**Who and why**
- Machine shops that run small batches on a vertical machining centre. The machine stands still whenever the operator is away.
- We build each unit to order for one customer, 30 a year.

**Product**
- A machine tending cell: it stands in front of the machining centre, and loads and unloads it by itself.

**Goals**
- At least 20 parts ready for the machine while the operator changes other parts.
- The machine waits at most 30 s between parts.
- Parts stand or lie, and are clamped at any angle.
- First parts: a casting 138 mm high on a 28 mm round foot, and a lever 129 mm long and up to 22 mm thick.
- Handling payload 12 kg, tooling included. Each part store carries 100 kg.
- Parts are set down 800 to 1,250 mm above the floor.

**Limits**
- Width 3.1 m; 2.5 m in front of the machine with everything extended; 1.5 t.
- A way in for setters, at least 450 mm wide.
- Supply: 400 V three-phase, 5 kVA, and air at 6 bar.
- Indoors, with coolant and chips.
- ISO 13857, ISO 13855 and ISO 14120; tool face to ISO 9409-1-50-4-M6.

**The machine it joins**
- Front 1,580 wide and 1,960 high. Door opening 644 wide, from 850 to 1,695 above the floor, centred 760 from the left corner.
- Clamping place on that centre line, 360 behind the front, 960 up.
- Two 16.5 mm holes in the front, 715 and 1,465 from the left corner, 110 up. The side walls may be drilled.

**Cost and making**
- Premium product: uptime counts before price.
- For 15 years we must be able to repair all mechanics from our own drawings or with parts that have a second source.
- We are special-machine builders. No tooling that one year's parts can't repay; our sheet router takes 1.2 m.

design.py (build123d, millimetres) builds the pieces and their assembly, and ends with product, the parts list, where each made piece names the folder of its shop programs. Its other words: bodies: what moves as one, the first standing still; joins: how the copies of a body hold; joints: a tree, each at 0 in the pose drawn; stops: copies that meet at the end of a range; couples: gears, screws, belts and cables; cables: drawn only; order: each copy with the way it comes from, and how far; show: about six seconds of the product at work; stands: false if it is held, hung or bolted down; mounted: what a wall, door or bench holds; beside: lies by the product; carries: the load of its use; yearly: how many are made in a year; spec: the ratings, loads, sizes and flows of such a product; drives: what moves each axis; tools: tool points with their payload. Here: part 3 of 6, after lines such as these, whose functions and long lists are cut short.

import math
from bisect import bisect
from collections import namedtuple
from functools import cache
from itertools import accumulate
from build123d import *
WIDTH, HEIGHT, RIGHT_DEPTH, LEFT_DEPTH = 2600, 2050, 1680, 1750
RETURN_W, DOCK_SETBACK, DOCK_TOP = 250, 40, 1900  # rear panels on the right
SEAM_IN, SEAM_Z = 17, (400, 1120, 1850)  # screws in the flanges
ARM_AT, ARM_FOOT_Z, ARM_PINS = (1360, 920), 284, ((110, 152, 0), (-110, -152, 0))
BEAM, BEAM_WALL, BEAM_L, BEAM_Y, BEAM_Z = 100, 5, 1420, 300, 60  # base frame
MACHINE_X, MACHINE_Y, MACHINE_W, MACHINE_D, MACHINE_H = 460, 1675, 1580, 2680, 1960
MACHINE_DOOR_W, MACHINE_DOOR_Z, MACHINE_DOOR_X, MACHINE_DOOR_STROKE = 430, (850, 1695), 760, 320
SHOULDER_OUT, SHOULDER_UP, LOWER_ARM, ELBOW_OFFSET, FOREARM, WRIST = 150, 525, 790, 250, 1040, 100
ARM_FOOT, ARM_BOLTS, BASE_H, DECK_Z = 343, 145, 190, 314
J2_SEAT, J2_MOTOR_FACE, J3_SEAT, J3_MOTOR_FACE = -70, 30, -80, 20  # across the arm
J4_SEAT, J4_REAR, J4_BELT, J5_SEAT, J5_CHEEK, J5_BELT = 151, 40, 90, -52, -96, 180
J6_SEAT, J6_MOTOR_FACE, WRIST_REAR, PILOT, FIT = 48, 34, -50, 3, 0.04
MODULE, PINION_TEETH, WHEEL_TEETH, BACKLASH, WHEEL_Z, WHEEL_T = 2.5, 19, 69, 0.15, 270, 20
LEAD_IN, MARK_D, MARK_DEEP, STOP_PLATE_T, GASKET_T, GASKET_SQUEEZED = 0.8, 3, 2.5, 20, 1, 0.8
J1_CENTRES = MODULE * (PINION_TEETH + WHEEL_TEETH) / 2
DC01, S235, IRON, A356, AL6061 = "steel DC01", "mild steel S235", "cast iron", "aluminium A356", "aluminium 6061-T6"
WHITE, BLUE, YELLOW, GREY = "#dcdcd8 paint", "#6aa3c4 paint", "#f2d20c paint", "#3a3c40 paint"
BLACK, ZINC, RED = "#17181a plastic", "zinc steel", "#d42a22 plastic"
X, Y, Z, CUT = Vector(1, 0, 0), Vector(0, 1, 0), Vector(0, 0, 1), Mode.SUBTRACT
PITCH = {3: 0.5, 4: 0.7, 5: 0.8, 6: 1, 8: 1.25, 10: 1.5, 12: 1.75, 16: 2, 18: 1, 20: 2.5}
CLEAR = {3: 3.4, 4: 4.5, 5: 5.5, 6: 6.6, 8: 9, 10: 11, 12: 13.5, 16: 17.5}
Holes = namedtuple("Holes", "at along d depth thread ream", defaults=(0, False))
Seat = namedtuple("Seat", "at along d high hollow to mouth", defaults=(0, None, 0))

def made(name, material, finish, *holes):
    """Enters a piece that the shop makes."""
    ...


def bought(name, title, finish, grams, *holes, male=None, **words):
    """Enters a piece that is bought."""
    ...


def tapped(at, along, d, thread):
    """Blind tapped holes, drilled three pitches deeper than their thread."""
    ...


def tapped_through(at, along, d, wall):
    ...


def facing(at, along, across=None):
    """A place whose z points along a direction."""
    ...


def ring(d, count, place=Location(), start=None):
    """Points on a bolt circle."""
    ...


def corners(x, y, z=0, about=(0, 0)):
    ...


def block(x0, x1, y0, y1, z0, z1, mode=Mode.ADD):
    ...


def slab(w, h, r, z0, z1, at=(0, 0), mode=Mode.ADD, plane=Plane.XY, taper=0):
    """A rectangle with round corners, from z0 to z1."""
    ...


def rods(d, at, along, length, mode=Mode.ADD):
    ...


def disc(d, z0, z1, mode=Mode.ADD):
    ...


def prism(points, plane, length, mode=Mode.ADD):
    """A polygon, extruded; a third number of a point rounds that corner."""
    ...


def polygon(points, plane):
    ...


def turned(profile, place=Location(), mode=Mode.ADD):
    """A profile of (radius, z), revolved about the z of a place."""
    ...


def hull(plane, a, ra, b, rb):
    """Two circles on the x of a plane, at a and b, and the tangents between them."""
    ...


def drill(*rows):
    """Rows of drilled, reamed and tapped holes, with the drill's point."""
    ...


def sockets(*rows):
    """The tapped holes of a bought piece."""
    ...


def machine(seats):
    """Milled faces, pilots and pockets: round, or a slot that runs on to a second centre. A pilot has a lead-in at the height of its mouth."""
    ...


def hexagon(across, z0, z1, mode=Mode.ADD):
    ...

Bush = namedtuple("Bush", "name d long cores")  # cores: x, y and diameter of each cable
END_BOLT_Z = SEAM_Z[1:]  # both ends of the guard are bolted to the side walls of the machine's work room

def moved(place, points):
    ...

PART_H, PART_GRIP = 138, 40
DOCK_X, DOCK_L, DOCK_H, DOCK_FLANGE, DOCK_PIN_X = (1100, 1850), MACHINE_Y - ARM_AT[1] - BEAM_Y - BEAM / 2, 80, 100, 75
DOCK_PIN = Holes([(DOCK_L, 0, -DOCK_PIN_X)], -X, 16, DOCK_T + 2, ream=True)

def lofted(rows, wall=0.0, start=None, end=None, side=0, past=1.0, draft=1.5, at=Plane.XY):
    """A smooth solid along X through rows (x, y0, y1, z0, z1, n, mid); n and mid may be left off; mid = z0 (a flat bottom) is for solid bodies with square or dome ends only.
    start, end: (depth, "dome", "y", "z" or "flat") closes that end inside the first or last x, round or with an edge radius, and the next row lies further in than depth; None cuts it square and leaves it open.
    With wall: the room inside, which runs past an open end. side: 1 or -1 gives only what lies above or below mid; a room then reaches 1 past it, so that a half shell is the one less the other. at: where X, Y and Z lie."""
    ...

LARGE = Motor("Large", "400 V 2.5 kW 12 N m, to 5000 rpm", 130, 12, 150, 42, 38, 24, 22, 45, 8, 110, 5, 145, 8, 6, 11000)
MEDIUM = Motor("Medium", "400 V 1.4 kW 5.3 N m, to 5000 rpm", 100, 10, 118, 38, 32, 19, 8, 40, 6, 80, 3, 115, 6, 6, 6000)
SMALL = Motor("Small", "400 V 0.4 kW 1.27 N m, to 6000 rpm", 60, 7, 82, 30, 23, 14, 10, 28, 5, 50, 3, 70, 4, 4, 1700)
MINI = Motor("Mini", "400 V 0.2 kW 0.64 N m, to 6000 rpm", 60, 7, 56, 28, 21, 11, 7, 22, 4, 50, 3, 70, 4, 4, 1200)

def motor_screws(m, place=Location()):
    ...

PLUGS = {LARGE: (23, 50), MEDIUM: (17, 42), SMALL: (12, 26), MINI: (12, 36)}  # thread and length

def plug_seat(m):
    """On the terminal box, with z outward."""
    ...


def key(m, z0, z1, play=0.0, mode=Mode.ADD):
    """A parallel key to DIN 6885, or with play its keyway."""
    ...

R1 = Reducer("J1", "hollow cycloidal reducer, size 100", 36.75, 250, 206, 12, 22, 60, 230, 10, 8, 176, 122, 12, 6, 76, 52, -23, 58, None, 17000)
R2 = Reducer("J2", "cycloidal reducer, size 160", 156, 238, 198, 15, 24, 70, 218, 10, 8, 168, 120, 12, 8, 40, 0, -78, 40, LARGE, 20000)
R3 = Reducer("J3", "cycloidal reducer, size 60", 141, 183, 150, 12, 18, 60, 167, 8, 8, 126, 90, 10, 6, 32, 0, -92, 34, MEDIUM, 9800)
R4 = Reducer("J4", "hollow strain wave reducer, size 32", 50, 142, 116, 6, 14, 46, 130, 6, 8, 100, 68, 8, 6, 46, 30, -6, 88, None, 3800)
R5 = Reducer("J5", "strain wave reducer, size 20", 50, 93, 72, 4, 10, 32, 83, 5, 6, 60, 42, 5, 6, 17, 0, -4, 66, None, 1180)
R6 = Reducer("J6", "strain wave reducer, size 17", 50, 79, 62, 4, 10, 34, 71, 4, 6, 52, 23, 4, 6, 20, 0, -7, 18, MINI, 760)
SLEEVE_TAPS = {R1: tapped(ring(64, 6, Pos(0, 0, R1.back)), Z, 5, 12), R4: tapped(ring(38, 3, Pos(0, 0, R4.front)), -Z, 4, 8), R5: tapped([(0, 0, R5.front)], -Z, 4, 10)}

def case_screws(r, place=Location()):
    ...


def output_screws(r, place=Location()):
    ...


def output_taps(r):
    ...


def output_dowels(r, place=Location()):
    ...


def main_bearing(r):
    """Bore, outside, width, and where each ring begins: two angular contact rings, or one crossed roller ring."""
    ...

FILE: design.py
for each in (R1, R2, R3, R4, R5, R6):
    title = f"{each.kind}, {each.ratio}:1, greased and sealed, with its output bearing"
    bought(f"{each.name} case", title, "blackened steel", round(0.34 * each.grams))
    bought(f"{each.name} output", title, "steel", round(0.5 * each.grams), output_taps(each))
    bought(f"{each.name} bearing", title, "chrome", round(0.08 * each.grams / len(main_bearing(each)[3])))
    bought(f"{each.name} seal", title, "black rubber", round(0.004 * each.grams), material="rubber NBR")
    bought(f"{each.name} input", title, "steel", round(0.06 * each.grams), *([SLEEVE_TAPS[each]] if each in SLEEVE_TAPS else []))

# ---------------------------------------------------------------- spur stage of J1 and belts of J4 and J5
PINION_T, KEY_FIT, WHEEL_HOLES = 24, 0.02, Holes(ring(64, 6, Pos(0, 0, WHEEL_T)), -Z, CLEAR[5], WHEEL_T + 1)
BELT_PITCH, J4_TEETH, J5_TEETH, TAKE_UP = 5, (30, 36), (18, 24), 1.5


def gear_outline(teeth):
    """Involute teeth of 20 degrees, the first on +x."""
    pitch = MODULE * teeth / 2
    base, tip, root = pitch * math.cos(math.radians(20)), pitch + MODULE, pitch - 1.25 * MODULE
    involute = lambda r: math.tan(a := math.acos(min(base / r, 1))) - a
    half = lambda r: (math.pi * MODULE / 2 - BACKLASH) / (2 * pitch) + involute(pitch) - involute(r)
    start = max(base, root + 0.3 * MODULE)
    radii = [start + (tip - start) * k / 4 for k in range(5)]
    flank = [(root, half(start) + 0.2 * MODULE / root)] + [(r, half(r)) for r in radii]
    tooth = [(r, -a) for r, a in flank] + flank[::-1]
    return polygon([(r * math.cos(a + 2 * math.pi * k / teeth), r * math.sin(a + 2 * math.pi * k / teeth)) for k in range(teeth) for r, a in tooth], Plane.XY)


@made("J1 wheel", "alloy steel 42CrMo4", "steel")
def make_j1_wheel():
    with BuildPart() as part:
        extrude(gear_outline(WHEEL_TEETH), WHEEL_T)
        disc(R1.hollow, 0, WHEEL_T, CUT)
        disc(R1.shaft + FIT, 0, PILOT, CUT)
        drill(WHEEL_HOLES)
    return part.part


@made("J1 pinion", "alloy steel 42CrMo4", "steel")
def make_j1_pinion():
    with BuildPart() as part:
        extrude(gear_outline(PINION_TEETH), PINION_T)
        disc(LARGE.shaft + KEY_FIT, 0, PINION_T, CUT)
        key(LARGE, 0, PINION_T, KEY_FIT, CUT)
    return part.part


TUBE_SEAL_D, TUBE_SEAL_T, SEAL_SLEEVE_L = 45, 4, 46


@bought("Tube seal", "shaft seal 45 x 52 x 4", "black rubber", 5, material="rubber NBR")
def make_tube_seal():
    with BuildPart() as part:
        turned([(TUBE_SEAL_D / 2, 0), (R1.hollow / 2, 0), (R1.hollow / 2, TUBE_SEAL_T), (TUBE_SEAL_D / 2, TUBE_SEAL_T)])
    return part.part


@bought("Seal sleeve", "ground stainless wear sleeve 44 x 45 x 46", "stainless steel", 25)
def make_seal_sleeve():
    r = TUBE_SEAL_D / 2
    with BuildPart() as part:
        turned([(r - 0.5, 0), (r, 0), (r, SEAL_SLEEVE_L - 1), (r - 0.3, SEAL_SLEEVE_L), (r - 0.5, SEAL_SLEEVE_L)])
    return part.part


@bought("Grease nipple", "grease nipple DIN 71412 A, M8, taper thread", ZINC, 6, male=(8, PITCH[8], -7, 1))
def make_grease_nipple():
    with BuildPart() as part:
        turned([(0, -7), (4, -7), (4, 3), (2.4, 3), (2.4, 9), (3.25, 10), (3.25, 12), (2, 13.5), (0, 13.5)])
        hexagon(9, 1, 5)
    return part.part


@cache
def make_set_screw(d, length):
    with BuildPart() as part:
        disc(d, -length, 0)
        hexagon(d / 2, -d / 2, 0, CUT)
    return part.part


@bought("End washer", "shaft end washer 6.6 x 32 x 2.5", ZINC, 14)
def make_end_washer():
    with BuildPart() as part:
        disc(32, 0, 2.5)
        disc(CLEAR[6], 0, 2.5, CUT)
    return part.part


def belt_slots(screws, d, t):
    """In a motor plate, which slides along x to tension its belt."""
    return [Seat((x - TAKE_UP, y, 0), Z, CLEAR[d] + 0.3, t, to=(x + TAKE_UP, y, 0)) for x, y, _ in screws]


def pulley_radius(teeth):
    return teeth * BELT_PITCH / (2 * math.pi) - 0.57


@cache
def make_pulley(teeth, m, flanged):
    """HTD 5M, with a keyed blind bore, or on J4's input a seat for the hollow shaft."""
    r, long = pulley_radius(teeth), m.reach - m.neck + 3
    with BuildPart() as part:
        turned([(0, 0), (r - 1, 0), (r, 1), (r, long - 1), (r - 1, long), (0, long)])
        rods(3, ring(2 * r - 1, teeth), Z, long, CUT)
        if flanged:
            disc(2 * r + 6, 0, 1.5)
            disc(2 * r + 6, long - 1.5, long)
        if teeth == J4_TEETH[1]:
            disc(R4.hollow, 0, long, CUT)
            disc(R4.shaft + FIT, 0, PILOT, CUT)
            rods(CLEAR[4], ring(38, 3), Z, long, CUT)
        else:
            disc(m.shaft + 0.02, 0, long - 2.7, CUT)
            key(m, 0, long - 2.7, 0.02, CUT)
            disc(CLEAR[4], 0, long, CUT)
    return part.part


@cache
def make_belt(teeth, centres, wide):
    """From the motor's pulley at the origin along +x."""
    ra, rb = map(pulley_radius, teeth)
    with BuildPart() as part:
        extrude(hull(Plane.XY, 0, ra + 2, centres, rb + 2), wide / 2, both=True)
        extrude(hull(Plane.XY, 0, ra, centres, rb), wide / 2, both=True, mode=CUT)
    return part.part


for each, teeth, belt in (("J4", J4_TEETH, "345-5M-15"), ("J5", J5_TEETH, "465-5M-9")):
    bought(f"{each} motor pulley", f"timing pulley HTD 5M, {teeth[0]} teeth", "aluminium", 3 * teeth[0])
    bought(f"{each} input pulley", f"timing pulley HTD 5M, {teeth[1]} teeth", "aluminium", 3 * teeth[1])
    bought(f"{each} belt", f"timing belt HTD {belt}", "black rubber", 25, material="rubber CR")

J1_AT = facing((0, 0, BASE_H + R1.length), -Z, X)  # on the base and on the turret
J1_MOTOR_AT = facing((-J1_CENTRES, 0, DECK_Z), -Z, X)
J2_AT, J2_MOTOR_AT = [facing((SHOULDER_OUT, y, SHOULDER_UP), -Y, -X) for y in (J2_SEAT, J2_MOTOR_FACE)]  # on the turret
J3_AT, J3_MOTOR_AT = [facing((0, y, 0), -Y, -X) for y in (J3_SEAT, J3_MOTOR_FACE)]  # on the elbow
J4_PLATE_T, J5_PLATE_T = 8, 5
J4_AT = facing((J4_SEAT, 0, 0), -X, Y)  # on the forearm
J4_ON_ELBOW = Pos(0, 0, ELBOW_OFFSET) * J4_AT
J4_MOTOR_AT = facing((J4_REAR - J4_PLATE_T, 0, ELBOW_OFFSET - J4_BELT), X, Y)
J5_AT = facing((0, J5_SEAT, 0), -Y, X)  # on the wrist
J5_ON_FOREARM = Pos(FOREARM, 0) * J5_AT
J5_MOTOR_AT = facing((FOREARM - J5_BELT, J5_CHEEK, 0), -Y, Z)
J6_AT, J6_MOTOR_AT = facing((J6_SEAT, 0, 0), X, Y), facing((J6_MOTOR_FACE, 0, 0), X, -Z)
DRAFT = math.tan(math.radians(1.6))


def roofed(plane, lo, hi, reach=300):
    """Trims the body between two faces across the plane's x, which lean from the parting (y = 0) for draft."""
    lean = DRAFT * reach
    extrude(polygon([(lo, 0), (lo + lean, -reach), (hi - lean, -reach), (hi, 0), (hi - lean, reach), (lo + lean, reach)], plane), 1500, both=True, mode=Mode.INTERSECT)


def barrel(r, z0, z1, edge, place, parting=0):
    """A round boss along the pull, with draft and round edges."""
    turned([(0, z0), (r - DRAFT * (parting - z0), z0, edge), (r, parting), (r - DRAFT * (z1 - parting), z1, edge), (0, z1)], place)


def recess(d, z0, z1, place, edge=6):
    """A cast pocket with its floor at z0."""
    turned([(0, z0), (d / 2, z0, edge), (d / 2 + 2 * DRAFT * abs(z1 - z0), z1), (0, z1)], place, CUT)


def register(d, close=False):
    """A bore for a spigot: H7 where a motor's shaft sits rigidly in a reducer or carries a pinion, else with play for IT9."""
    return d + 0.02 if close else round(d + 0.06 + d / 2200, 2)


def case_seat(r, place, face, hollow=0):
    """The face and the pilot bore on which a reducer's case sits."""
    along, deep = Plane(place).z_dir, r.spigot + 1
    return [Seat(place.position, along, face, 8, hollow), Seat(place.position - along * deep, along, register(r.pilot, bool(r.motor)), deep + 1, hollow, mouth=deep)]


def output_seat(r, place, face, hollow=0):
    along = -Plane(place).z_dir
    floor = place.position - along * r.length
    return [Seat(floor + along * PILOT, along, face, 8, hollow), Seat(floor, along, register(r.hub), PILOT + 1, hollow, mouth=PILOT)]


def motor_seat(m, place, face):
    along, deep = -Plane(place).z_dir, m.pilot_h + 1
    return [Seat(place.position, along, face, 10), Seat(place.position - along * deep, along, register(m.pilot, True), deep + 1, mouth=deep)]


def motor_bore(m, place, long):
    """The motor's pilot runs through to the reducer's side, and is cut from there with the reducer's."""
    along = Plane(place).z_dir
    return Seat(place.position - along * 4, along, register(m.pilot, True), long)


def dowel_holes(r, place):
    return Holes(output_dowels(r, place), Plane(place).z_dir, r.out_screw, HUB_WALL[r] + 2, ream=True)


def zero_mark(at, along):
    """At an axis's zero it stands beside the line on the reducer's case. That finds the motor's turn, and its encoder the rest."""
    return Holes([at], along, MARK_D, MARK_DEEP)


def case_taps(r, place):
    return tapped(case_screws(r, place), -Plane(place).z_dir, r.screw, CASE_SCREW[r] - r.flange + 2 * PITCH[r.screw])


def motor_taps(m, place):
    return tapped(motor_screws(m, place), Plane(place).z_dir, m.screw, MOTOR_SCREW[m] - m.plate + 2 * PITCH[m.screw])


def output_holes(r, place):
    return Holes(output_screws(r, place), Plane(place).z_dir, CLEAR[r.out_screw], HUB_WALL[r] + 1)


def clamp_holes(at, along, length, sunk=14):  # they hold a casting on the mill, with the screws' heads sunk under its faces
    ends = ((at, along), ([Vector(p) + along * length for p in at], -along))
    return [Holes(points, way, d, depth) for points, way in ends for d, depth in ((8, length / 2 + 1), (sunk, 15))]


CASE_SCREW, MOTOR_SCREW = {R1: 40, R2: 40, R3: 30, R4: 25, R5: 18, R6: 18}, {LARGE: 25, MEDIUM: 20, SMALL: 14, MINI: 12}
HUB_WALL, OUTPUT_SCREW = {R1: 22, R2: 22, R3: 20, R4: 18, R5: 12, R6: 5}, {R1: 40, R2: 40, R3: 35, R4: 30, R5: 20, R6: 10}

# Base: pulled upward, parted at the underside of its foot.
BASE_PARTING, FOOT_T, SOCKET_FACE, SOCKET_Z = -3, 25, -174, 92
SOCKET_PLATE_AT = facing((SOCKET_FACE, 0, SOCKET_Z), -X, -Y)
SOCKET_PLATE_SCREWS, BASE_BORE = corners(65, 44), 60
J1_TUBE_AT, J1_TUBE_FLANGE, J1_TUBE_SCREWS = Pos(0, 0, BASE_H - HUB_WALL[R1]), 5, ring(76, 3)
BASE_SEATS = [*output_seat(R1, J1_AT, 240), Seat((0, 0, BASE_H - 30), Z, BASE_BORE, 31), *[Seat(p, Z, 36, 6) for p in corners(ARM_BOLTS, ARM_BOLTS, FOOT_T)],
              Seat((0, 0, 0), -Z, 1.5 * ARM_FOOT, 4), Seat((0, 0, BASE_H - HUB_WALL[R1]), -Z, 146, 4)]
BASE_HOLES = [output_holes(R1, J1_AT), Holes(corners(ARM_BOLTS, ARM_BOLTS, FOOT_T), -Z, CLEAR[16], FOOT_T + 1), tapped(moved(SOCKET_PLATE_AT, SOCKET_PLATE_SCREWS), X, 10, 21),
              tapped(moved(J1_TUBE_AT, J1_TUBE_SCREWS), Z, 5, 11), dowel_holes(R1, J1_AT), Holes(ARM_PINS, Z, 12.03, FOOT_T + 5, ream=True), zero_mark((0, -115, BASE_H - 5), Y)]


@cache
def base_casting():
    top = BASE_H + PILOT + 3
    with BuildPart() as part:
        slab(ARM_FOOT, ARM_FOOT, 26, BASE_PARTING, FOOT_T + 3, taper=2)
        turned([(0, FOOT_T), (163, FOOT_T), (163, FOOT_T + 3.5), (148, FOOT_T + 5, 10), (140, 90, 200), (116, 160, 80), (114, top, 6), (0, top)])
        slab(110, 160, 10, BASE_PARTING, 152, (SOCKET_FACE + 50, 0), taper=1.2)
    return part.part


def base_core(below=BASE_PARTING - 1):
    """The bell, the socket's window, and a cake that forms the socket's face."""
    under = BASE_H - HUB_WALL[R1] - 3
    with BuildPart() as part:
        turned([(0, below), (138 + 2 * DRAFT * (below - BASE_PARTING), below), (138, BASE_PARTING), (127, 88, 200), (101, under, 14), (0, under)])
        slab(104, 86, 14, SOCKET_FACE - 1, -80, (0, SOCKET_Z), plane=Plane.YZ)
        with BuildPart():
            slab(70, 180, 10, BASE_PARTING, 160, (SOCKET_FACE - 15, 0), taper=1.2)
            block(SOCKET_FACE, 0, -100, 100, below, 200, CUT)
    return part.part


@made("Arm base", IRON, GREY)
def make_arm_base():
    with BuildPart() as part:
        add(base_casting())
        add(base_core(), mode=CUT)
        machine(BASE_SEATS)
        drill(*BASE_HOLES)
    return part.part


J1_TUBE_L = DECK_Z + 12 - J1_TUBE_AT.position.Z


@made("J1 cable tube", "PA12", "black plastic")
def make_j1_cable_tube():
    """Keeps the cables off the spinning sun shaft; on its sleeve run the two seals that shut the gears' grease in. Origin under the base's hub."""
    r, collar = TUBE_SEAL_D / 2 - 0.55, BASE_BORE / 2 - 0.2
    with BuildPart() as part:
        turned([(r - 2, -J1_TUBE_FLANGE, 4), (46, -J1_TUBE_FLANGE), (46, 0), (collar, 0), (collar, 12), (r + 2, 18), (r + 2, J1_TUBE_L - SEAL_SLEEVE_L - 20), (r + 0.5, J1_TUBE_L - SEAL_SLEEVE_L - 10),
                (r + 0.5, J1_TUBE_L - SEAL_SLEEVE_L), (r, J1_TUBE_L - SEAL_SLEEVE_L), (r, J1_TUBE_L), (r - 2, J1_TUBE_L, 1.5)])
        rods(CLEAR[5], J1_TUBE_SCREWS, -Z, J1_TUBE_FLANGE, CUT)
    return part.part


# Hard stops, 2 degrees beyond the controller's limits: steel sectors under two of the reducers' screws. That of J1 meets the horn of the socket plate, that of J2 a pin in the lower arm.
HORN_W, HORN_TOP, NOSE_W, NOSE_R, J2_PIN_D, J2_PIN_R, J2_PIN_LEAD, J2_SECTOR, J2_SECTOR_AT = 24, 136, 24, 190, 25, 128, 15, 84.8, 225
HORN_NECK, J2_PIN_L, J2_PIN_OUT = 23, 80, 34
J1_LIMIT = 180 - math.degrees(math.atan(HORN_W / 2 / -SOCKET_FACE) + math.asin(NOSE_W / 2 / math.hypot(SOCKET_FACE, HORN_W / 2)))
J2_LIMITS = [J2_SECTOR_AT - J2_PIN_LEAD + side * (J2_SECTOR / 2 + math.degrees(math.asin(J2_PIN_D / 2 / J2_PIN_R))) - turn for side, turn in ((1, 360), (-1, 0))]


def stop_holes(r):
    return Holes([p for p in case_screws(r, Pos(0, 0, STOP_PLATE_T)) if p.X > 0.4 * r.circle], -Z, CLEAR[r.screw], STOP_PLATE_T + 1)


def sector(r, outside, angle):
    """Lies on a reducer's flange, about its x."""
    with BuildSketch() as outline:
        with BuildLine():
            arcs = [CenterArc((0, 0), radius, -angle / 2, angle) for radius in (r.pilot / 2 + 1, outside)]
            for end in (0, 1):
                Line(arcs[0] @ end, arcs[1] @ end)
        make_face()
    extrude(outline.sketch, STOP_PLATE_T, dir=Z)


@made("J1 stop", "structural steel S355", "blackened steel")
def make_j1_stop():
    with BuildPart() as part:
        sector(R1, 142, 64)
        slab(NOSE_R - 120, NOSE_W, 3, 0, STOP_PLATE_T, ((NOSE_R + 120) / 2, 0))
        drill(stop_holes(R1))
    return part.part


@made("J2 stop", "structural steel S355", "blackened steel")
def make_j2_stop():
    with BuildPart() as part:
        sector(R2, J2_PIN_R + 14, J2_SECTOR)
        drill(stop_holes(R2))
    return part.part


bought("Stop pin", "hardened and ground pin 25 s6 x 80", "steel", 310)

# Turret: pulled across the arm, parted in its middle plane.
TURRET_Z, WHEEL_ROOM, CABLE_BORE, DECK_TOP = BASE_H + R1.length, 184, 46, DECK_Z + 7
UPRIGHT = [(296, 33, 122, -66, 56, 3.5, 0), (322, 34, 124, -62, 52, 3.5, 0), (365, 38, 158, -60, 34, 3.5, 0), (420, 40, 218, -60, 24, 4, 0), (480, 42, 246, -58, 22, 4, 0), (520, 50, 246, -56, 20, 4, 0)]
TURRET_SEATS = [*case_seat(R1, J1_AT, 420, 160), Seat((0, 0, DECK_Z - 14), -Z, WHEEL_ROOM, 38, 40),
                *motor_seat(LARGE, J1_MOTOR_AT, 170), Seat((-J1_CENTRES, 0, TURRET_Z + 7), Z, 60, DECK_Z - TURRET_Z - 12),
                *case_seat(R2, J2_AT, 262, 140), *motor_seat(LARGE, J2_MOTOR_AT, 262), motor_bore(LARGE, J2_MOTOR_AT, 40),
                Seat((0, 0, DECK_TOP + 1), -Z, R1.hollow, 23, CABLE_BORE - 16)]
HARNESS_AT = facing((-45, -70, DECK_TOP - 70 * DRAFT), Vector(0, -DRAFT, 1).normalized(), Vector(0, -1, -DRAFT))
GREASE_PORTS = [(x, y, DECK_TOP - abs(y) * DRAFT) for x, y in ((-5, 66), (10, -46))]  # a nipple, and a plug that lets the old grease out
DECK_HOLES = [tapped([HARNESS_AT.position], -Plane(HARNESS_AT).z_dir, 8, 10), *[tapped_through([p], -Z, 8, 21) for p in GREASE_PORTS]]
TURRET_HOLES = [case_taps(R1, J1_AT), tapped(motor_screws(LARGE, J1_MOTOR_AT), -Z, LARGE.screw, 18), case_taps(R2, J2_AT), motor_taps(LARGE, J2_MOTOR_AT)]
J1_CLAMPS = Holes([p for p in TURRET_HOLES[0].at if abs(p.Y) > R1.circle / 4], Z, 8.5, DECK_Z + 9 - TURRET_Z)  # four of the reducer's holes run through, to hold the casting
TURRET_POCKET, TURRET_WEB = [(56, 338, 12), (112, 338, 14), (136, 388, 8), (56, 424, 10)], (-16, 6)
ACROSS = facing((0, 0, 0), Y, Z)  # z across the arm

@cache
def turret_casting():
    with BuildPart() as part:
        extrude(hull(Plane.XY.offset(TURRET_Z - 8), -J1_CENTRES, 94, 0, 132), DECK_Z - TURRET_Z + 16)
        fillet(part.faces().sort_by(Axis.Z)[-1].edges(), 18)
        roofed(Plane((0, 0, 0), x_dir=Z, z_dir=-X), TURRET_Z - 5.5, DECK_TOP)
        add(lofted(UPRIGHT, at=Plane(ACROSS)))
        hub = Pos(SHOULDER_OUT, 0, SHOULDER_UP) * ACROSS
        barrel(128, J2_SEAT - 3, J2_MOTOR_FACE + 3, 8, hub)
        recess(160, -4, J2_SEAT - 4, hub, 12)
        for y, deep in zip(TURRET_WEB, (60, -60)):
            extrude(polygon(TURRET_POCKET, Plane.XZ.offset(-y)), deep, taper=-2, mode=CUT)
    return part.part


def turret_core(below=TURRET_Z - 10, above=DECK_Z + 10):
    with BuildPart() as part:
        turned([(0, below), (WHEEL_ROOM / 2 - 4, below), (WHEEL_ROOM / 2 - 4, DECK_Z - 18, 6), (CABLE_BORE / 2, DECK_Z - 18), (CABLE_BORE / 2, above), (0, above)])
    return part.part


@made("Turret", IRON, YELLOW)
def make_turret():
    with BuildPart() as part:
        add(turret_casting())
        add(turret_core(), mode=CUT)
        machine(TURRET_SEATS)
        drill(*TURRET_HOLES, *DECK_HOLES, J1_CLAMPS)
    return part.part


# Lower arm: x from J2 to J3, z outward from the reducers' outputs; pulled along z.
ARM_PARTING, CAP_FACE, ARM_WINDOWS, ARM_WINDOW_D = 18, 70, (190, 640), 44
ARM_FACE = J2_SEAT - R2.length
ARM_ROWS = [(0, -96, 96, 2, 58, (3, 5), 18), (110, -88, 92, 1, 64, (3, 5), 18), (230, -62, 82, 0, 88, (3, 5), 18), (400, -42, 72, 0, 98, (2.8, 5), 18),
            (570, -44, 68, 0, 90, (3, 5), 18), (700, -64, 72, 1, 64, (3, 5), 18), (790, -74, 74, 2, 56, (3, 5), 18)]
ARM_ROOM = [(144, -74, 82, 9, 62, (3, 5), 18), (230, -55, 75, 8, 81, (3, 5), 18), (400, -35, 65, 8, 91, (2.8, 5), 18), (570, -37, 61, 8, 83, (3, 5), 18), (692, -54, 63, 9, 58, (3, 5), 18)]
Hub = namedtuple("Hub", "reducer x r room")
HUBS = (Hub(R2, 0, 112, 146), Hub(R3, LOWER_ARM, 88, 112))


def cap_screws(h, z=0):
    return ring(h.r + h.room / 2 - 2, 3, Pos(0, 0, z))


ARM_SEATS = [s for h in HUBS for s in (*output_seat(h.reducer, Pos(h.x, 0, -h.reducer.length), 2 * h.r + 4), Seat((h.x, 0, CAP_FACE), Z, 2 * h.r + 4, 4, h.room - 20),
                                       Seat((h.x, 0, HUB_WALL[h.reducer]), Z, h.room, CAP_FACE - HUB_WALL[h.reducer] + 1))]
ARM_HOLES = [row for h in HUBS for row in (output_holes(h.reducer, Pos(h.x, 0, -h.reducer.length)), tapped(moved(Pos(h.x, 0), cap_screws(h, CAP_FACE)), -Z, 5, 10))]
J2_PIN_AT = (Rot(0, 0, -J2_PIN_LEAD) * Pos(J2_PIN_R, 0)).position
ARM_PIN_ROWS = [*[dowel_holes(h.reducer, Pos(h.x, 0, -h.reducer.length)) for h in HUBS], Holes([J2_PIN_AT], Z, J2_PIN_D, J2_PIN_L - J2_PIN_OUT + 2, ream=True),
                *[zero_mark((h.x + side * h.r, 0, 6), -X * side) for h, side in zip(HUBS, (-1, 1))]]
ARM_LANES = {"J3": (-10, 0), "J4": (0, 12), "J5": (0, 0), "J6": (0, -12), "hand": (11, 0)}
WINDOW_BUSH = Bush("Window bush", ARM_WINDOW_D + 0.5, 12, tuple((u, v, 9 if u else 6) for u, v in ARM_LANES.values()))
ARM_CLAMPS = clamp_holes([p for h in HUBS for p in ring(h.r + h.reducer.hub / 2 - 4, 3, Pos(h.x, 0, -PILOT - 3), 0)], Z, CAP_FACE + PILOT + 6)


@cache
def lower_arm_casting():
    with BuildPart() as part:
        add(lofted(ARM_ROWS))
        for h in HUBS:
            barrel(h.r, -PILOT - 3, CAP_FACE + 3, 7, Pos(h.x, 0), ARM_PARTING)
            recess(h.room - 12, HUB_WALL[h.reducer] + 3, CAP_FACE + 4, Pos(h.x, 0))
    return part.part


def arm_windows(z0):
    for x in ARM_WINDOWS:
        turned([(0, z0), (ARM_WINDOW_D / 2 + 2 * DRAFT * z0, z0), (ARM_WINDOW_D / 2 + 2 * DRAFT * 16, 16), (0, 16)], Pos(x, 8))


def lower_arm_core(z0=-2):
    with BuildPart() as part:
        add(lofted(ARM_ROOM, start=(8, "flat"), end=(8, "flat")))
        arm_windows(z0)
    return part.part


@made("Lower arm", IRON, YELLOW)
def make_lower_arm():
    with BuildPart() as part:
        add(lower_arm_casting())
        add(lower_arm_core(), mode=CUT)
        machine(ARM_SEATS)
        drill(*ARM_HOLES, *ARM_PIN_ROWS, *ARM_CLAMPS)
    return part.part


@cache
def make_hub_cap(h):
    r = h.r - 7
    with BuildPart() as part:
        turned([(r, 0), (r - 1, 7, 4), (0.55 * r, 14, 2 * r), (0, 14), (0, 10.5), (0.5 * r, 10.5), (h.room / 2 - 2, 5), (h.room / 2 - 2, 0)])
        rods(CLEAR[5], cap_screws(h), Z, 4, CUT)
        rods(11, cap_screws(h, 4), Z, 12, CUT)
    return part.part


made("Shoulder cap", "PA12", YELLOW)
made("Elbow cap", "PA12", YELLOW)

# Elbow: origin on J3, x along the forearm; pulled across the arm.
NECK = [(20, -60, 82, -62, 12, 3.5, 0), (70, -22, 90, -58, 22, 3.5, 0), (112, 41, 100, -46, 36, 3.5, 0), (140, 46, 101, -40, 38, 3.5, 0), (170, 48, 100, -38, 38, 3.5, 0)]
HEAD_R, J4_MOTOR_Z, J4_FLOOR = (56, 75), ELBOW_OFFSET - J4_BELT, J4_SEAT - R4.length - HUB_WALL[R4]
J4_PLATE_AT = facing((J4_REAR, 0, ELBOW_OFFSET), -X, -Z)  # x toward the motor
J4_PLATE_SCREWS, J4_COVER_SCREWS = [(x, s * y, 0) for x, y in ((-30, 55), (68, 50)) for s in (-1, 1)], [(-63, 0, 0), (36, -55, 0), (36, 55, 0)]
ELBOW_SEATS = [*case_seat(R3, J3_AT, 204, 90), *motor_seat(MEDIUM, J3_MOTOR_AT, 150), motor_bore(MEDIUM, J3_MOTOR_AT, 32), *output_seat(R4, J4_ON_ELBOW, 4 * HEAD_R[1]),
               Seat((J4_REAR, 0, ELBOW_OFFSET - 5), -X, 166, 30, to=(J4_REAR, 0, J4_MOTOR_Z + 24)), Seat((J4_FLOOR, 0, ELBOW_OFFSET), -X, 88, J4_FLOOR - J4_REAR + 1),
               Seat((J4_REAR + 32, 0, ELBOW_OFFSET), -X, 66, 33, to=(J4_REAR + 32, 0, J4_MOTOR_Z)), Seat((J4_SEAT - R4.length + 1, 0, ELBOW_OFFSET), -X, R4.shaft + 4, 20)]
ELBOW_HOLES = [case_taps(R3, J3_AT), motor_taps(MEDIUM, J3_MOTOR_AT), output_holes(R4, J4_ON_ELBOW), tapped(moved(J4_PLATE_AT, J4_PLATE_SCREWS), X, 5, 10)]
J4_MARK = zero_mark((J4_SEAT - R4.length - 3, 0, ELBOW_OFFSET + HEAD_R[1]), -Z)
J3_CLAMPS = clamp_holes(ring(R3.circle, 4, J3_AT * Pos(0, 0, 3)), Y, J3_MOTOR_FACE - J3_SEAT + 6)
J4_CLAMPS = clamp_holes(moved(J4_PLATE_AT, [(x, s * y, 5) for x, y in ((-52, 33), (95, 44)) for s in (-1, 1)]), X, 78, 16)


@cache
def elbow_casting():
    with BuildPart() as part:
        extrude(hull(Plane((J4_REAR - 7, 0, 0), x_dir=Z, z_dir=X), J4_MOTOR_Z, HEAD_R[0], ELBOW_OFFSET, HEAD_R[1]), 82)
        roofed(Plane.XY, J4_REAR - 5, J4_SEAT - R4.length + PILOT + 5)
        add(lofted(NECK, at=Plane(ACROSS)))
        barrel(98, J3_SEAT - 3, J3_MOTOR_FACE + 3, 8, ACROSS)
        recess(108, -6, J3_SEAT - 4, ACROSS, 12)
    return part.part


@made("Elbow", IRON, YELLOW)
def make_elbow():
    with BuildPart() as part:
        add(elbow_casting())
        machine(ELBOW_SEATS)
        drill(*ELBOW_HOLES, J4_MARK, *J3_CLAMPS, *J4_CLAMPS)
    return part.part


J4_PLATE_HOLES = [tapped_through(ring(SMALL.circle, 4, Pos(J4_BELT, 0, J4_PLATE_T)), -Z, 4, J4_PLATE_T), tapped_through(moved(Pos(0, 0, J4_PLATE_T), J4_COVER_SCREWS), -Z, 5, J4_PLATE_T)]


@made("J4 motor plate", AL6061, YELLOW)
def make_j4_motor_plate():
    """The input pulley goes in through its window, where the belt is seen and its tension is tried."""
    with BuildPart() as part:
        extrude(hull(Plane.XY, 0, HEAD_R[1], J4_BELT, HEAD_R[0] - 6), J4_PLATE_T)
        extrude(hull(Plane.XY, 0, 38, 22, 33), J4_PLATE_T, mode=CUT)
        rods(SMALL.pilot + 0.4, [(J4_BELT, 0, 0)], Z, J4_PLATE_T, CUT)
        machine(belt_slots(J4_PLATE_SCREWS, 5, J4_PLATE_T))
        drill(*J4_PLATE_HOLES)
    return part.part


COVER_L, COVER_WALL, ELBOW_CABLE, FLUTE_R, FLUTE_OUT = 168, 3, (10, 0, 70), 6.5, 30
ELBOW_LANES = {"J4": (0, 8.5), "J5": (0, 0), "J6": (0, -8.5), "hand": (8, 0)}  # x and z
ELBOW_BUSH = Bush("Elbow bush", 30, 12, tuple((x, z, 9 if x else 6) for x, z in ELBOW_LANES.values()))


def egg(wall):
    """The elbow cover's outside, or with a wall its room."""
    rows = [(0, 0), (50, 0), (95, 2), (125, 7), (146, 15), (160, 26), (COVER_L, 42)]
    sections = [hull(Plane.XY.offset(z * (COVER_L - wall) / COVER_L), 0, HEAD_R[1] - less - wall, J4_BELT - 0.2 * less, HEAD_R[0] - 6 - 0.6 * less - wall) for z, less in rows]
    return Solid.make_loft([s.face().outer_wire() for s in sections])


@made("Elbow cover", "PA12", YELLOW)
def make_elbow_cover():
    """Its screws lie in flutes, whose walls keep chips and coolant from the belt."""
    flutes = [Plane((x, y, 0), x_dir=(x - (x > 0) * 24, y, 0), z_dir=Z) for x, y, _ in J4_COVER_SCREWS]
    with BuildPart() as part:
        add(egg(0))
        with BuildPart(mode=CUT):
            add(egg(COVER_WALL).moved(Pos(0, 0, -0.01)))
            for flute in flutes:
                extrude(hull(flute.offset(-1), 0, FLUTE_R + COVER_WALL, FLUTE_OUT, FLUTE_R + COVER_WALL), COVER_L, mode=CUT)
        for flute in flutes:
            extrude(hull(flute.offset(5), 0, FLUTE_R, FLUTE_OUT, FLUTE_R), COVER_L, mode=CUT)
        rods(CLEAR[5], J4_COVER_SCREWS, Z, 5, CUT)
        rods(13, J4_PLATE_SCREWS, Z, 7, CUT)
        rods(ELBOW_BUSH.d, [ELBOW_CABLE], Y, 90, CUT)
    return part.part


# Forearm: x along J4, from J3; pulled along z.
FORK, CHEEK_R, J5_MOTOR_X = 930, 52, FOREARM - J5_BELT
FOREARM_ROWS = [(145, -73, 73, -73, 73, 2, 0), (178, -73, 73, -73, 73, 2, 0), (240, -62, 62, -62, 62, 2, 0), (330, -52, 52, -52, 52, 2, 0), (480, -47, 47, -47, 47, 2, 0), (640, -48, 46, -46, 46, 2.1, 0),
                (730, -66, 46, -47, 47, 2.6, 0), (810, -92, 48, -50, 50, 3.6, 0), (880, -93, 48, -50, 50, 4, 0), (FORK, -93, 44, -48, 48, 4, 0)]
FOREARM_ROOM = [(160, -46, 46, -46, 46, 2, 0), (200, -52, 52, -52, 52, 2, 0), (245, -53, 53, -53, 53, 2, 0), (330, -45, 45, -45, 45, 2, 0), (480, -40, 40, -40, 40, 2, 0), (640, -41, 39, -39, 39, 2.1, 0),
                (730, -58, 39, -40, 40, 2.6, 0), (810, -78, 41, -43, 43, 3.6, 0), (880, -80, 41, -43, 43, 4, 0), (FORK - 12, -80, 38, -42, 42, 4, 0)]
CHEEK_X0, J4_WAY, MOTOR_WINDOW, WRIST_CABLE = 812, 80, 82, (790, 48, 0)
WRIST_LANES = {"J5": (5, 4.5), "J6": (5, -4.5), "hand": (-5, 0)}  # x and z
FOREARM_BUSH = Bush("Forearm bush", 24, 10, tuple((x, -z, 6 if z else 9) for x, z in WRIST_LANES.values()))
PLUG_BUSH, J5_STATOR_TURN = Bush("Plug bush", 24, 8, ((0, 0, PLUGS[MINI][0] + 4),)), -90  # the motors of J5 and J6 are plugged from outside, through these
J5_PLUG_AT = J5_MOTOR_AT * Rot(0, 0, J5_STATOR_TURN) * plug_seat(MINI) * Pos(0, 0, 12)
J4_TUBE_FLANGE, J4_TUBE_PLAY, J4_TUBE_WALL = 8, 0.2, 1.5
J4_BORE_DEEP = R4.spigot + J4_TUBE_PLAY + J4_TUBE_FLANGE
CHEEK_AT = facing((FOREARM, J5_CHEEK, 0), -Y, X)
J5_PLATE_SCREWS, J5_COVER_SCREWS = corners(50, 20), [(x, s * y, 0) for x, y in ((-98, 41), (24, 36)) for s in (-1, 1)] + [(-271, 0, 0)]
FOREARM_SEATS = [Seat((J4_SEAT, 0, 0), -X, 152, 8, 70), Seat((J4_SEAT + J4_BORE_DEEP, 0, 0), -X, register(R4.pilot), J4_BORE_DEEP + 1, 70, mouth=J4_BORE_DEEP), *output_seat(R5, J5_ON_FOREARM, 110),
                 Seat(CHEEK_AT.position, -Y, 2 * CHEEK_R + 6, 6, to=(CHEEK_X0, J5_CHEEK, 0)), Seat((FOREARM, J5_SEAT - R5.length + 1, 0), -Y, R5.shaft + 5, 14)]
FOREARM_HOLES = [case_taps(R4, J4_AT), output_holes(R5, J5_ON_FOREARM), tapped(moved(CHEEK_AT * Pos(-J5_BELT, 0), J5_PLATE_SCREWS), Y, 4, 8.5), tapped(moved(CHEEK_AT, J5_COVER_SCREWS), Y, 4, 8.5),
                 Holes([WRIST_CABLE], -Y, FOREARM_BUSH.d, 14), Holes([J5_PLUG_AT.position], -Z, PLUG_BUSH.d, 14), zero_mark((FOREARM, J5_SEAT - R5.length - 4, CHEEK_R), -Z)]


@cache
def forearm_casting():
    with BuildPart() as cheek:
        extrude(hull(Plane((0, J5_CHEEK - 6, 0), x_dir=X, z_dir=Y), CHEEK_X0, CHEEK_R, FOREARM, CHEEK_R), 28)
        roofed(Plane((0, 0, 0), x_dir=Y, z_dir=X), J5_CHEEK - 4.5, J5_SEAT - R5.length + 7.5, 100)
    with BuildPart() as part:
        add(lofted(FOREARM_ROWS, end=(10, "flat")))
        roofed(Plane.XZ, J4_SEAT - 5, FORK - 1)
        add(cheek.part)
    return part.part


def motor_window(side, deep):
    """Lets the motor of J5 in, and slide with its plate."""
    extrude(hull(Plane((J5_MOTOR_X, side, 0), x_dir=X, z_dir=Y), -TAKE_UP, MOTOR_WINDOW / 2, TAKE_UP, MOTOR_WINDOW / 2), deep, dir=Y)


def forearm_core(root=J4_SEAT - 8, side=J5_CHEEK - 8):
    with BuildPart() as part:
        add(lofted(FOREARM_ROOM, start=(4, "flat"), end=(8, "flat")))
        rods(J4_WAY, [(root, 0, 0)], X, 175 - root)
        motor_window(side, 20 - side)
    return part.part


@made("Forearm", A356, YELLOW)
def make_forearm():
    with BuildPart() as part:
        add(forearm_casting())
        add(forearm_core(), mode=CUT)
        machine(FOREARM_SEATS)
        drill(*FOREARM_HOLES)
    return part.part


@made("J4 cable tube", "PA12", "black plastic")
def make_j4_cable_tube():
    """Keeps the cables off the spinning input shaft; its flange lies under the reducer, whose origin it shares."""
    r, rim, foot, top = R4.hollow / 2 - 1, R4.pilot / 2 - 0.2, -J4_BORE_DEEP, J4_SEAT - J4_REAR + J4_PLATE_T
    face, bore = foot + J4_TUBE_FLANGE, r - J4_TUBE_WALL
    with BuildPart() as part:
        turned([(bore, foot, 2), (rim, foot), (rim, face), (R4.shaft / 2 + 3, face), (R4.shaft / 2 + 3, face - 1), (r, face - 1), (r, top), (bore, top, 1)])
    return part.part


J5_PLATE_HOLES = [tapped_through(ring(MINI.circle, 4), Z, 4, J5_PLATE_T)]


@made("J5 motor plate", S235, ZINC)
def make_j5_motor_plate():
    with BuildPart() as part:
        slab(118, 72, 14, 0, J5_PLATE_T)
        disc(MINI.pilot + 0.4, 0, J5_PLATE_T, CUT)
        machine(belt_slots(J5_PLATE_SCREWS, 4, J5_PLATE_T))
        drill(*J5_PLATE_HOLES)
    return part.part


@made("Belt cover", "PA12", YELLOW)
def make_belt_cover():
    high, start = 35, CHEEK_X0 - FOREARM
    with BuildPart() as part:
        extrude(hull(Plane.XY, start, CHEEK_R, 0, CHEEK_R), high)
        fillet(part.faces().sort_by(Axis.Z)[-1].edges(), 18)
        with BuildPart(mode=CUT) as room:
            extrude(hull(Plane.XY, start, CHEEK_R - COVER_WALL, 0, CHEEK_R - COVER_WALL), high - COVER_WALL)
            fillet(room.faces().sort_by(Axis.Z)[-1].edges(), 18 - COVER_WALL)
            rods(15, J5_COVER_SCREWS, Z, high, CUT)
        rods(CLEAR[4], J5_COVER_SCREWS, Z, 5, CUT)
        rods(9, moved(Pos(0, 0, 5), J5_COVER_SCREWS), Z, high, CUT)
    return part.part


@made("Belt gasket", "rubber NBR", "black rubber")
def make_belt_gasket():
    start = CHEEK_X0 - FOREARM
    with BuildPart() as part:
        extrude(hull(Plane.XY, start, CHEEK_R, 0, CHEEK_R), GASKET_T)
        with BuildPart(mode=CUT):
            extrude(hull(Plane.XY, start, CHEEK_R - 6, 0, CHEEK_R - 6), GASKET_T)
            rods(15, J5_COVER_SCREWS, Z, GASKET_T, CUT)
        rods(CLEAR[4], J5_COVER_SCREWS, Z, GASKET_T, CUT)
    return part.part


# Wrist: origin on J5, x along J6; pulled along z.
WRIST_R, WRIST_BORE, J6_PLUG_X = 50, 82, (J6_MOTOR_AT * plug_seat(MINI)).position.X
WRIST_COVER_AT = facing((WRIST_REAR, 0, 0), -X, Y)
WRIST_COVER_SCREWS = ring(WRIST_R + WRIST_BORE / 2, 3, start=0)
WRIST_SEATS = [*case_seat(R6, J6_AT, 106), Seat((J6_MOTOR_FACE - 1, 0, 0), X, register(MINI.pilot, True), 11), *case_seat(R5, J5_AT, 102),
               Seat(WRIST_COVER_AT.position, -X, 106, 8, 60), Seat(J6_MOTOR_AT.position, -X, WRIST_BORE, J6_MOTOR_FACE - WRIST_REAR + 1, 30)]
WRIST_HOLES = [case_taps(R6, J6_AT), case_taps(R5, J5_AT), motor_taps(MINI, J6_MOTOR_AT), tapped(moved(WRIST_COVER_AT, WRIST_COVER_SCREWS), X, 4, 8.5),
               Holes([(J6_PLUG_X, WRIST_R, 0)], -Y, PLUG_BUSH.d, 12)]


@cache
def wrist_casting():
    with BuildPart() as boss:
        rods(R5.d + 2, [(0, J5_SEAT - 6, 0)], Y, 12 - J5_SEAT)
        roofed(Plane((0, 0, 0), x_dir=Y, z_dir=X), J5_SEAT - 4.5, 2, 100)
    with BuildPart() as part:
        rods(2 * WRIST_R, [(WRIST_REAR - 6, 0, 0)], X, J6_SEAT - WRIST_REAR + 12)
        roofed(Plane.XZ, WRIST_REAR - 4.5, J6_SEAT + 4.5, 100)
        add(boss.part)
    return part.part


def wrist_core(past=6):
    with BuildPart() as part:
        turned([(0, WRIST_REAR - past), (WRIST_BORE / 2 - 3, WRIST_REAR - past), (WRIST_BORE / 2 - 3, J6_MOTOR_FACE - 3, 4), (21, J6_MOTOR_FACE - 3), (21, J6_SEAT + past), (0, J6_SEAT + past)], facing((0, 0, 0), X))
    return part.part


@made("Wrist housing", A356, YELLOW)
def make_wrist_housing():
    with BuildPart() as part:
        add(wrist_casting())
        add(wrist_core(), mode=CUT)
        machine(WRIST_SEATS)
        drill(*WRIST_HOLES)
    return part.part


@made("Wrist cover", "PA12", "black paint")
def make_wrist_cover():
    with BuildPart() as part:
        turned([(WRIST_R, 0), (WRIST_R, 5), (WRIST_BORE / 2 - 0.5, 5), (38, 32, 10), (0, 32), (0, 29), (35.3, 29, 7), (WRIST_BORE / 2 - 3.5, 0)])
        rods(CLEAR[4], WRIST_COVER_SCREWS, Z, 5, CUT)
    return part.part


@made("Wrist gasket", "rubber NBR", "black rubber")
def make_wrist_gasket():
    with BuildPart() as part:
        disc(2 * WRIST_R, 0, GASKET_T)
        disc(WRIST_BORE - 2, 0, GASKET_T, CUT)
        rods(CLEAR[4], WRIST_COVER_SCREWS, Z, GASKET_T, CUT)
    return part.part


for each in (WINDOW_BUSH, ELBOW_BUSH, FOREARM_BUSH, PLUG_BUSH):
    bought(each.name, f"split sealing insert for cables, {each.d:.0f} x {each.long}", "black rubber", round(each.d**2 * each.long / 1500), material="rubber NBR")

# Tool flange to ISO 9409-1-50-4-M6; origin on its face.
FLANGE_T, FLANGE_D, FLANGE_BORE, FLANGE_DOWEL = WRIST - J6_SEAT - R6.length + PILOT, 63, 31.5, (25, 0, 0)
FLANGE_WAY, FLANGE_FLOOR = 14, PILOT + HUB_WALL[R6] - FLANGE_T
FLANGE_HOLES = [tapped(ring(50, 4), -Z, 6, 10), Holes([FLANGE_DOWEL], -Z, 6, 8, ream=True), Holes(ring(R6.out_circle, R6.out_count, Pos(0, 0, FLANGE_FLOOR)), -Z, CLEAR[4], HUB_WALL[R6] + 1)]

J6_MARK = zero_mark((-FLANGE_D / 2, 0, 7 - FLANGE_T), X)


@made("Tool flange", "steel C45", "blackened steel")
def make_tool_flange():
    r, bore, pilot = FLANGE_D / 2, (FLANGE_BORE + KEY_FIT) / 2, (R6.hub + FIT) / 2
    with BuildPart() as part:
        turned([(FLANGE_WAY / 2, FLANGE_FLOOR), (bore, FLANGE_FLOOR), (bore, -0.5), (bore + 0.5, 0), (r - 0.5, 0), (r, -0.5), (r, -FLANGE_T), (pilot, -FLANGE_T), (pilot, PILOT - FLANGE_T), (FLANGE_WAY / 2, PILOT - FLANGE_T)])
        drill(*FLANGE_HOLES, J6_MARK)
    return part.part


SOCKET_T, SOCKETS, BATTERY_AT, BATTERY_LEAD = 12, {"Arm socket": Pos(0, -23), "Signal socket": Pos(0, 23)}, Pos(102, 0) * Rot(0, 0, 90), (49.5, 0, 0)
SOCKET_SCREWS, SOCKET_WAY, SOCKET_H, BATTERY_SCREWS = corners(41.5, 16), (65, 35), 86, [(-42, 0, 0), (42, 0, 0)]  # heavy-duty connectors of size 10B, DIN EN 175301-801
SOCKET_PLATE_HOLES = [*[tapped_through(moved(Pos(0, 0, SOCKET_T) * place, screws), -Z, 4, SOCKET_T) for place, screws in (*[(p, SOCKET_SCREWS) for p in SOCKETS.values()], (BATTERY_AT, BATTERY_SCREWS))],
                      Holes(SOCKET_PLATE_SCREWS, Z, CLEAR[10], SOCKET_T + 1), Holes([BATTERY_LEAD], Z, 4, SOCKET_T + 1)]


@made("Socket plate", S235, GREY)
def make_socket_plate():
    horn = [(60, 58), (HORN_W / 2, HORN_TOP - HORN_NECK), (HORN_W / 2, HORN_TOP, 2)]
    with BuildPart() as part:
        prism([(-79, 58, 6), (-79, -58, 6), (124, -58, 6), (124, 58, 6), *horn, *[(-p[0], *p[1:]) for p in horn[::-1]]], Plane.XY, SOCKET_T)
        for place in SOCKETS.values():
            slab(*SOCKET_WAY, 3, 0, SOCKET_T, tuple(place.position)[:2], CUT)
        drill(*SOCKET_PLATE_HOLES)
    return part.part


@cache
def make_arm_socket():
    """The bulkhead housing with its hood locked on."""
    with BuildPart() as part:
        slab(93, 43, 4, 0, 5)
        slab(73, 43, 6, 5, 29)
        slab(73, 43, 6, 29, SOCKET_H - 12, taper=3)
        disc(30, SOCKET_H - 12, SOCKET_H)
        slab(SOCKET_WAY[0] - 2, SOCKET_WAY[1] - 1, 3, -10, 0)
        rods(CLEAR[4], SOCKET_SCREWS, Z, 5, CUT)
    return part.part


bought("Arm socket", "keyed heavy-duty connector 10B with its hood: 18 contacts 500 V 16 A and earth", "#9da1a5 paint", 430)
bought("Signal socket", "keyed heavy-duty connector 10B with its hood: a module of 25 contacts 50 V 4 A and two of three air ports", "#9da1a5 paint", 430)


@bought("Battery box", "encoder battery holder with four 1.5 V cells", BLACK, 210)
def make_battery_box():
    with BuildPart() as part:
        slab(98, 36, 4, 0, 5)
        slab(70, 36, 4, 5, 58)
        rods(CLEAR[4], BATTERY_SCREWS, Z, 5, CUT)
    return part.part


# ---------------------------------------------------------------- the hand: origin on the tool flange
WEDGE, WEDGE_SIDE, WEDGE_RIDGE, WEDGE_SPIGOT, WEDGE_BORE = (96, 72), 10, 8, 5, 11
WEDGE_H = WEDGE_SIDE + (WEDGE[0] - WEDGE_RIDGE) / 2
GRIPPER_AT = [Rot(0, 0, turn) * Pos((WEDGE[0] + WEDGE_RIDGE) / 4, 0, (WEDGE_SIDE + WEDGE_H) / 2) * Rot(0, 45, 0) for turn in (0, 180)]
GRIPPER_SCREWS, GRIPPER_H, JAW_TOP, JAW_OPEN, JAW_SQUEEZE = [(-22, -29, 0), (22, 29, 0)], 44, 54, 8, 2
RACK = 4  # pitch radius of the pinion between the jaws
FINGER_W, FINGER_L, FINGER_T, FINGER_FOOT = 28, 62, 7, (24, 8)
FINGER_SCREWS = [(x, PART_GRIP / 2 + 18, 0) for x in (-8, 8)]
HAND_CLAMP_AT = facing((0, -WEDGE[1] / 2, 21), -Y, -Z)
WEDGE_HOLES = [*[tapped(moved(place, GRIPPER_SCREWS), -Plane(place).z_dir, 5, 9) for place in GRIPPER_AT], tapped([HAND_CLAMP_AT.position], Y, 4, 9.5)]
WEDGE_BOLTS, WEDGE_DOWEL = Holes(ring(50, 4), Z, CLEAR[6], WEDGE_SIDE + 1), Holes([FLANGE_DOWEL], Z, 6.03, 8, ream=True)
JAW_TAPS = tapped(moved(Pos(0, 0, JAW_TOP), FINGER_SCREWS), -Z, 4, 6.5)
FINGER_HOLES = Holes(moved(Pos(0, 0, FINGER_FOOT[1]), FINGER_SCREWS), -Z, CLEAR[4], FINGER_FOOT[1] + 1)
GRIPPER = "parallel gripper: double-acting air cylinder, 6 bar, 140 N, jaws synchronised by rack and pinion, two position switches"


@made("Hand wedge", AL6061, "black anodised aluminium")
def make_hand_wedge():
    half = [(WEDGE[0] / 2, 0), (WEDGE[0] / 2, WEDGE_SIDE), (WEDGE_RIDGE / 2, WEDGE_H)]
    with BuildPart() as part:
        prism(half + [(-x, z) for x, z in half[::-1]], Plane.XZ.offset(-WEDGE[1] / 2), WEDGE[1])
        disc(FLANGE_BORE - KEY_FIT, -WEDGE_SPIGOT, 0)
        rods(WEDGE_BORE, ring(50, 4, Pos(0, 0, WEDGE_SIDE)), Z, WEDGE_H, CUT)
        drill(WEDGE_BOLTS, WEDGE_DOWEL, *WEDGE_HOLES)
    return part.part


@bought("Gripper body", GRIPPER, "#2a2b2e paint", 520)
def make_gripper_body():
    with BuildPart() as part:
        slab(56, 72, 3, 0, GRIPPER_H)
        block(-17.1, 17.1, -33, 33, 31.95, 38.05, CUT)
        block(-14.05, 14.05, -33, 33, 38, GRIPPER_H, CUT)
        rods(CLEAR[5], GRIPPER_SCREWS, Z, GRIPPER_H, CUT)
        rods(9.2, moved(Pos(0, 0, 23), GRIPPER_SCREWS), Z, GRIPPER_H, CUT)
        disc(4.06, 24, 32, CUT)
        rods(10, [(28, y, 16) for y in (-14, 4)], X, 14)
    return part.part


@bought("Gripper jaw", GRIPPER, "steel", 90, JAW_TAPS)
def make_gripper_jaw():
    with BuildPart() as part:
        prism([(RACK, 32), (17, 32), (17, 38), (14, 38), (14, 46), (RACK, 46)], Plane.XZ.offset(JAW_OPEN - 33), 66 - JAW_OPEN - JAW_SQUEEZE)
        block(RACK, 14, 14, 33 - JAW_OPEN, 45, 47)
        block(-14, 14, 14, PART_GRIP / 2 + FINGER_FOOT[0], 46.8, JAW_TOP)
        sockets(JAW_TAPS)
    return part.part


@bought("Gripper pinion", GRIPPER, "steel", 4)
def make_gripper_pinion():
    with BuildPart() as part:
        turned([(0, 24.05), (2, 24.05), (2, 32), (RACK - 0.1, 32), (RACK - 0.1, 40), (0, 40)])
    return part.part


FINGER_PROFILE = [(PART_GRIP / 2 + y, z, *r) for y, z, *r in ((0, 0), (FINGER_FOOT[0], 0), FINGER_FOOT, (FINGER_T + 2, FINGER_FOOT[1], 5), (FINGER_T - 2, FINGER_L), (0, FINGER_L))]


@made("Finger", "aluminium 7075-T6", "aluminium")
def make_finger():
    with BuildPart() as part:
        prism(FINGER_PROFILE, Plane.YZ.offset(-FINGER_W / 2), FINGER_W)
        drill(FINGER_HOLES)
    return part.part


# ---------------------------------------------------------------- the machining centre that the cell tends: a prop, with its front left corner at the origin
HOST, WORK_D, TABLE_Z, VICE_AT = "vertical machining centre with automatic doors, the customer's", 800, 900, (MACHINE_DOOR_X, 360)
HOST_DOOR_H, HOST_WALL, HOST_RIM, DOOR_PARTING, PIT_Z, HEAD_AT = MACHINE_DOOR_Z[1] - MACHINE_DOOR_Z[0], 10, 25, 2, 1300, (795, 925)


@bought("Machine body", HOST, "#e0e0dc paint", 3000000, prop=True)
def make_machine_body():
    w, d, h, rim = MACHINE_W, MACHINE_D, MACHINE_H, HOST_RIM
    with BuildPart() as part:
        prism([(0, 0), (d - 130, 0), (d - 130, 570), (d, 600), (d, h - 76), (WORK_D + 100, h), (0, h)], Plane.YZ, w)
        block(HOST_WALL, w - HOST_WALL, 4, WORK_D, MACHINE_DOOR_Z[0] - 40, h - 60, CUT)
        block(rim, w - rim, rim, WORK_D, h - 30, h, CUT)
        block(rim, w - rim, WORK_D + rim, d - rim, PIT_Z, h, CUT)
        block(0, 640, WORK_D + rim, d, PIT_Z, h, CUT)
        block(MACHINE_DOOR_X - MACHINE_DOOR_W + 10, MACHINE_DOOR_X + MACHINE_DOOR_W - 10, 0, 5, *MACHINE_DOOR_Z, CUT)
        block(10, w - 10, 4, 40, MACHINE_DOOR_Z[0] - 40, MACHINE_DOOR_Z[0] - 10)
        block(10, w - 10, 4, 40, MACHINE_DOOR_Z[1] + 10, MACHINE_DOOR_Z[1] + 40)
        block(10, 2 * MACHINE_DOOR_X - 10, 5, 29, MACHINE_DOOR_Z[0] - 22, MACHINE_DOOR_Z[1] + 22, CUT)
        prism([(w + 1, 690), (w - 260, 720), (w - 260, 950), (w + 1, 950)], Plane.XZ.offset(-1670), 500, CUT)
        block(w - 12, w, 1690, 2180, 605, 1640, CUT)
        slab(90, 22, 10, w - 8, w, (1500, 620), CUT, Plane.YZ)
        block(w - 3, w, 0, d, 566, 574, CUT)
        for y in (650, 1250):
            block(w - 3, w, y, y + 6, 1000, h, CUT)
        block(630, 905, -3, 0, 1812, 1922)  # covers, with their screws
        block(212, 264, -3, 0, 1796, 1880)
        rods(16, [(x, -3, 1890) for x in (670, 865)], -Y, 4)
        rods(16, [(w, y, 155) for y in (1330, 1810)], X, 4)
        for at, along in (((1235, 0, 1895), -Y), ((w, 1075, 1850), X)):  # pressure gauges
            turned([(0, 0), (28, 0), (28, 10), (22, 10), (22, 5), (0, 5)], facing(at, along))
        for x in (650, 850):  # the doors' switches
            block(x - 15, x + 15, 0, rim, h, h + 40)
        for x in (660, 1200):  # the saddle, over the bellows
            block(x, x + 50, 90, WORK_D + rim, h + 20, h + 45)
            block(x, x + 50, WORK_D, WORK_D + rim, h, h + 20)
        block(660, 1250, 480, 520, h + 20, h + 45)
        block(640, 1080, 1150, 1600, PIT_Z, 2020)
        prism([(1080, PIT_Z), (1340, PIT_Z), (1340, 1800), (1250, 2090), (1250, 2330), (1080, 2330)], Plane.XZ.offset(-1360), 80)
        block(1000, 1080, 1280, 1620, 2020, 2330)
        rods(70, [(1180, 1280, 2010)], Y, 80, CUT)
        rods(DOCK_PIN.d + 0.5, [(x + DOCK_PIN_X - MACHINE_X, 0, BEAM_Z + BEAM / 2) for x in DOCK_X], Y, 34, CUT)
        for z in (MACHINE_DOOR_Z[0] - 22, MACHINE_DOOR_Z[1] + 10):
            block(MACHINE_DOOR_X - DOOR_PARTING, MACHINE_DOOR_X + DOOR_PARTING, 5, 29, z, z + 12)
        for x, y in ((0, LEFT_DEPTH), (w - HOST_WALL, RIGHT_DEPTH + DOCK_SETBACK)):  # drilled on site through the guard's end flanges
            rods(CLEAR[6], [(x, y - SEAM_IN - MACHINE_Y, z) for z in END_BOLT_Z], X, HOST_WALL, CUT)
    return part.part


@bought("Machine door", HOST, "#4d6582 paint", 18000, prop=True)
def make_machine_door():
    """From the middle of the doorway toward +x."""
    with BuildPart() as part:
        block(DOOR_PARTING, MACHINE_DOOR_W, -11.95, 11.95, -HOST_DOOR_H / 2 - 21.95, HOST_DOOR_H / 2 + 21.95)
        block(30, 48, -32, 0, -250, 130)
        block(30, 48, -22, -11.95, -230, 110, CUT)
        block(105, 355, -12, 12, 55 - HOST_DOOR_H / 2, HOST_DOOR_H / 2 - 55, CUT)
    return part.part


@bought("Machine door pane", HOST, "#a9b4c8 plastic", 2500, prop=True)
def make_machine_door_pane():
    with BuildPart() as part:
        block(105, 355, -8, 8, 55 - HOST_DOOR_H / 2, HOST_DOOR_H / 2 - 55)
    return part.part


@bought("Machine bellows", HOST, "#55534c paint", 30000, prop=True)
def make_machine_bellows():
    pleats = [(HOST_RIM + 5 + 38 * k, MACHINE_H + (-18, 16)[k % 2]) for k in range(41)]
    with BuildPart() as part:
        for y in (40, 290, 540):
            prism([(pleats[0][0], MACHINE_H - 30), *pleats, (pleats[-1][0], MACHINE_H - 30)], Plane.XZ.offset(-y - 215), 215)
        block(HOST_RIM + 5, MACHINE_W - HOST_RIM - 5, 40, 755, MACHINE_H - 30, MACHINE_H - 22)
    return part.part

@bought("Machine column", HOST, "#1c1d1f paint", 400000, prop=True)
def make_machine_column():
    with BuildPart() as part:
        block(1340, MACHINE_W - HOST_RIM, WORK_D + HOST_RIM, MACHINE_D - HOST_RIM, PIT_Z, 1700)
        block(640, 1340, 1620, MACHINE_D - HOST_RIM, PIT_Z, 1700)
        block(640, 1340, WORK_D + HOST_RIM, 1150, PIT_Z, 1700)
        block(640, 1080, WORK_D + HOST_RIM, 1150, 1700, 1990)
        block(640, MACHINE_W - HOST_RIM, 2440, MACHINE_D - HOST_RIM, 1700, 1860)
        block(640, 980, 2440, 2560, 1860, 2140)
        slab(210, 170, 30, 1990, 2040, HEAD_AT)
        # Cable chains, with the windows between their links.
        prism([(1060, 1990), (1060, 2610, 150), (1620, 2610, 270), (1620, 2330), (1540, 2330), (1540, 2530, 190), (1140, 2530, 70), (1140, 1990)], Plane.YZ.offset(920), 160)
        prism([(1020, 1990), (1020, 2690, 60), (1150, 2690, 60), (1150, 1990)], Plane.YZ.offset(660), 170)
        block(700, 820, 900, 1030, 2140, 2640)
        with Locations(*[(1000, 1060, z) for z in range(2060, 2470, 80)], *[(760, 900, z) for z in range(2200, 2640, 80)]):
            Box(90, 50, 50, mode=CUT)
        with Locations(*[(x, 2440, z) for x in range(700, 960, 75) for z in range(1920, 2120, 55)]):
            Box(40, 40, 28, mode=CUT)
    return part.part
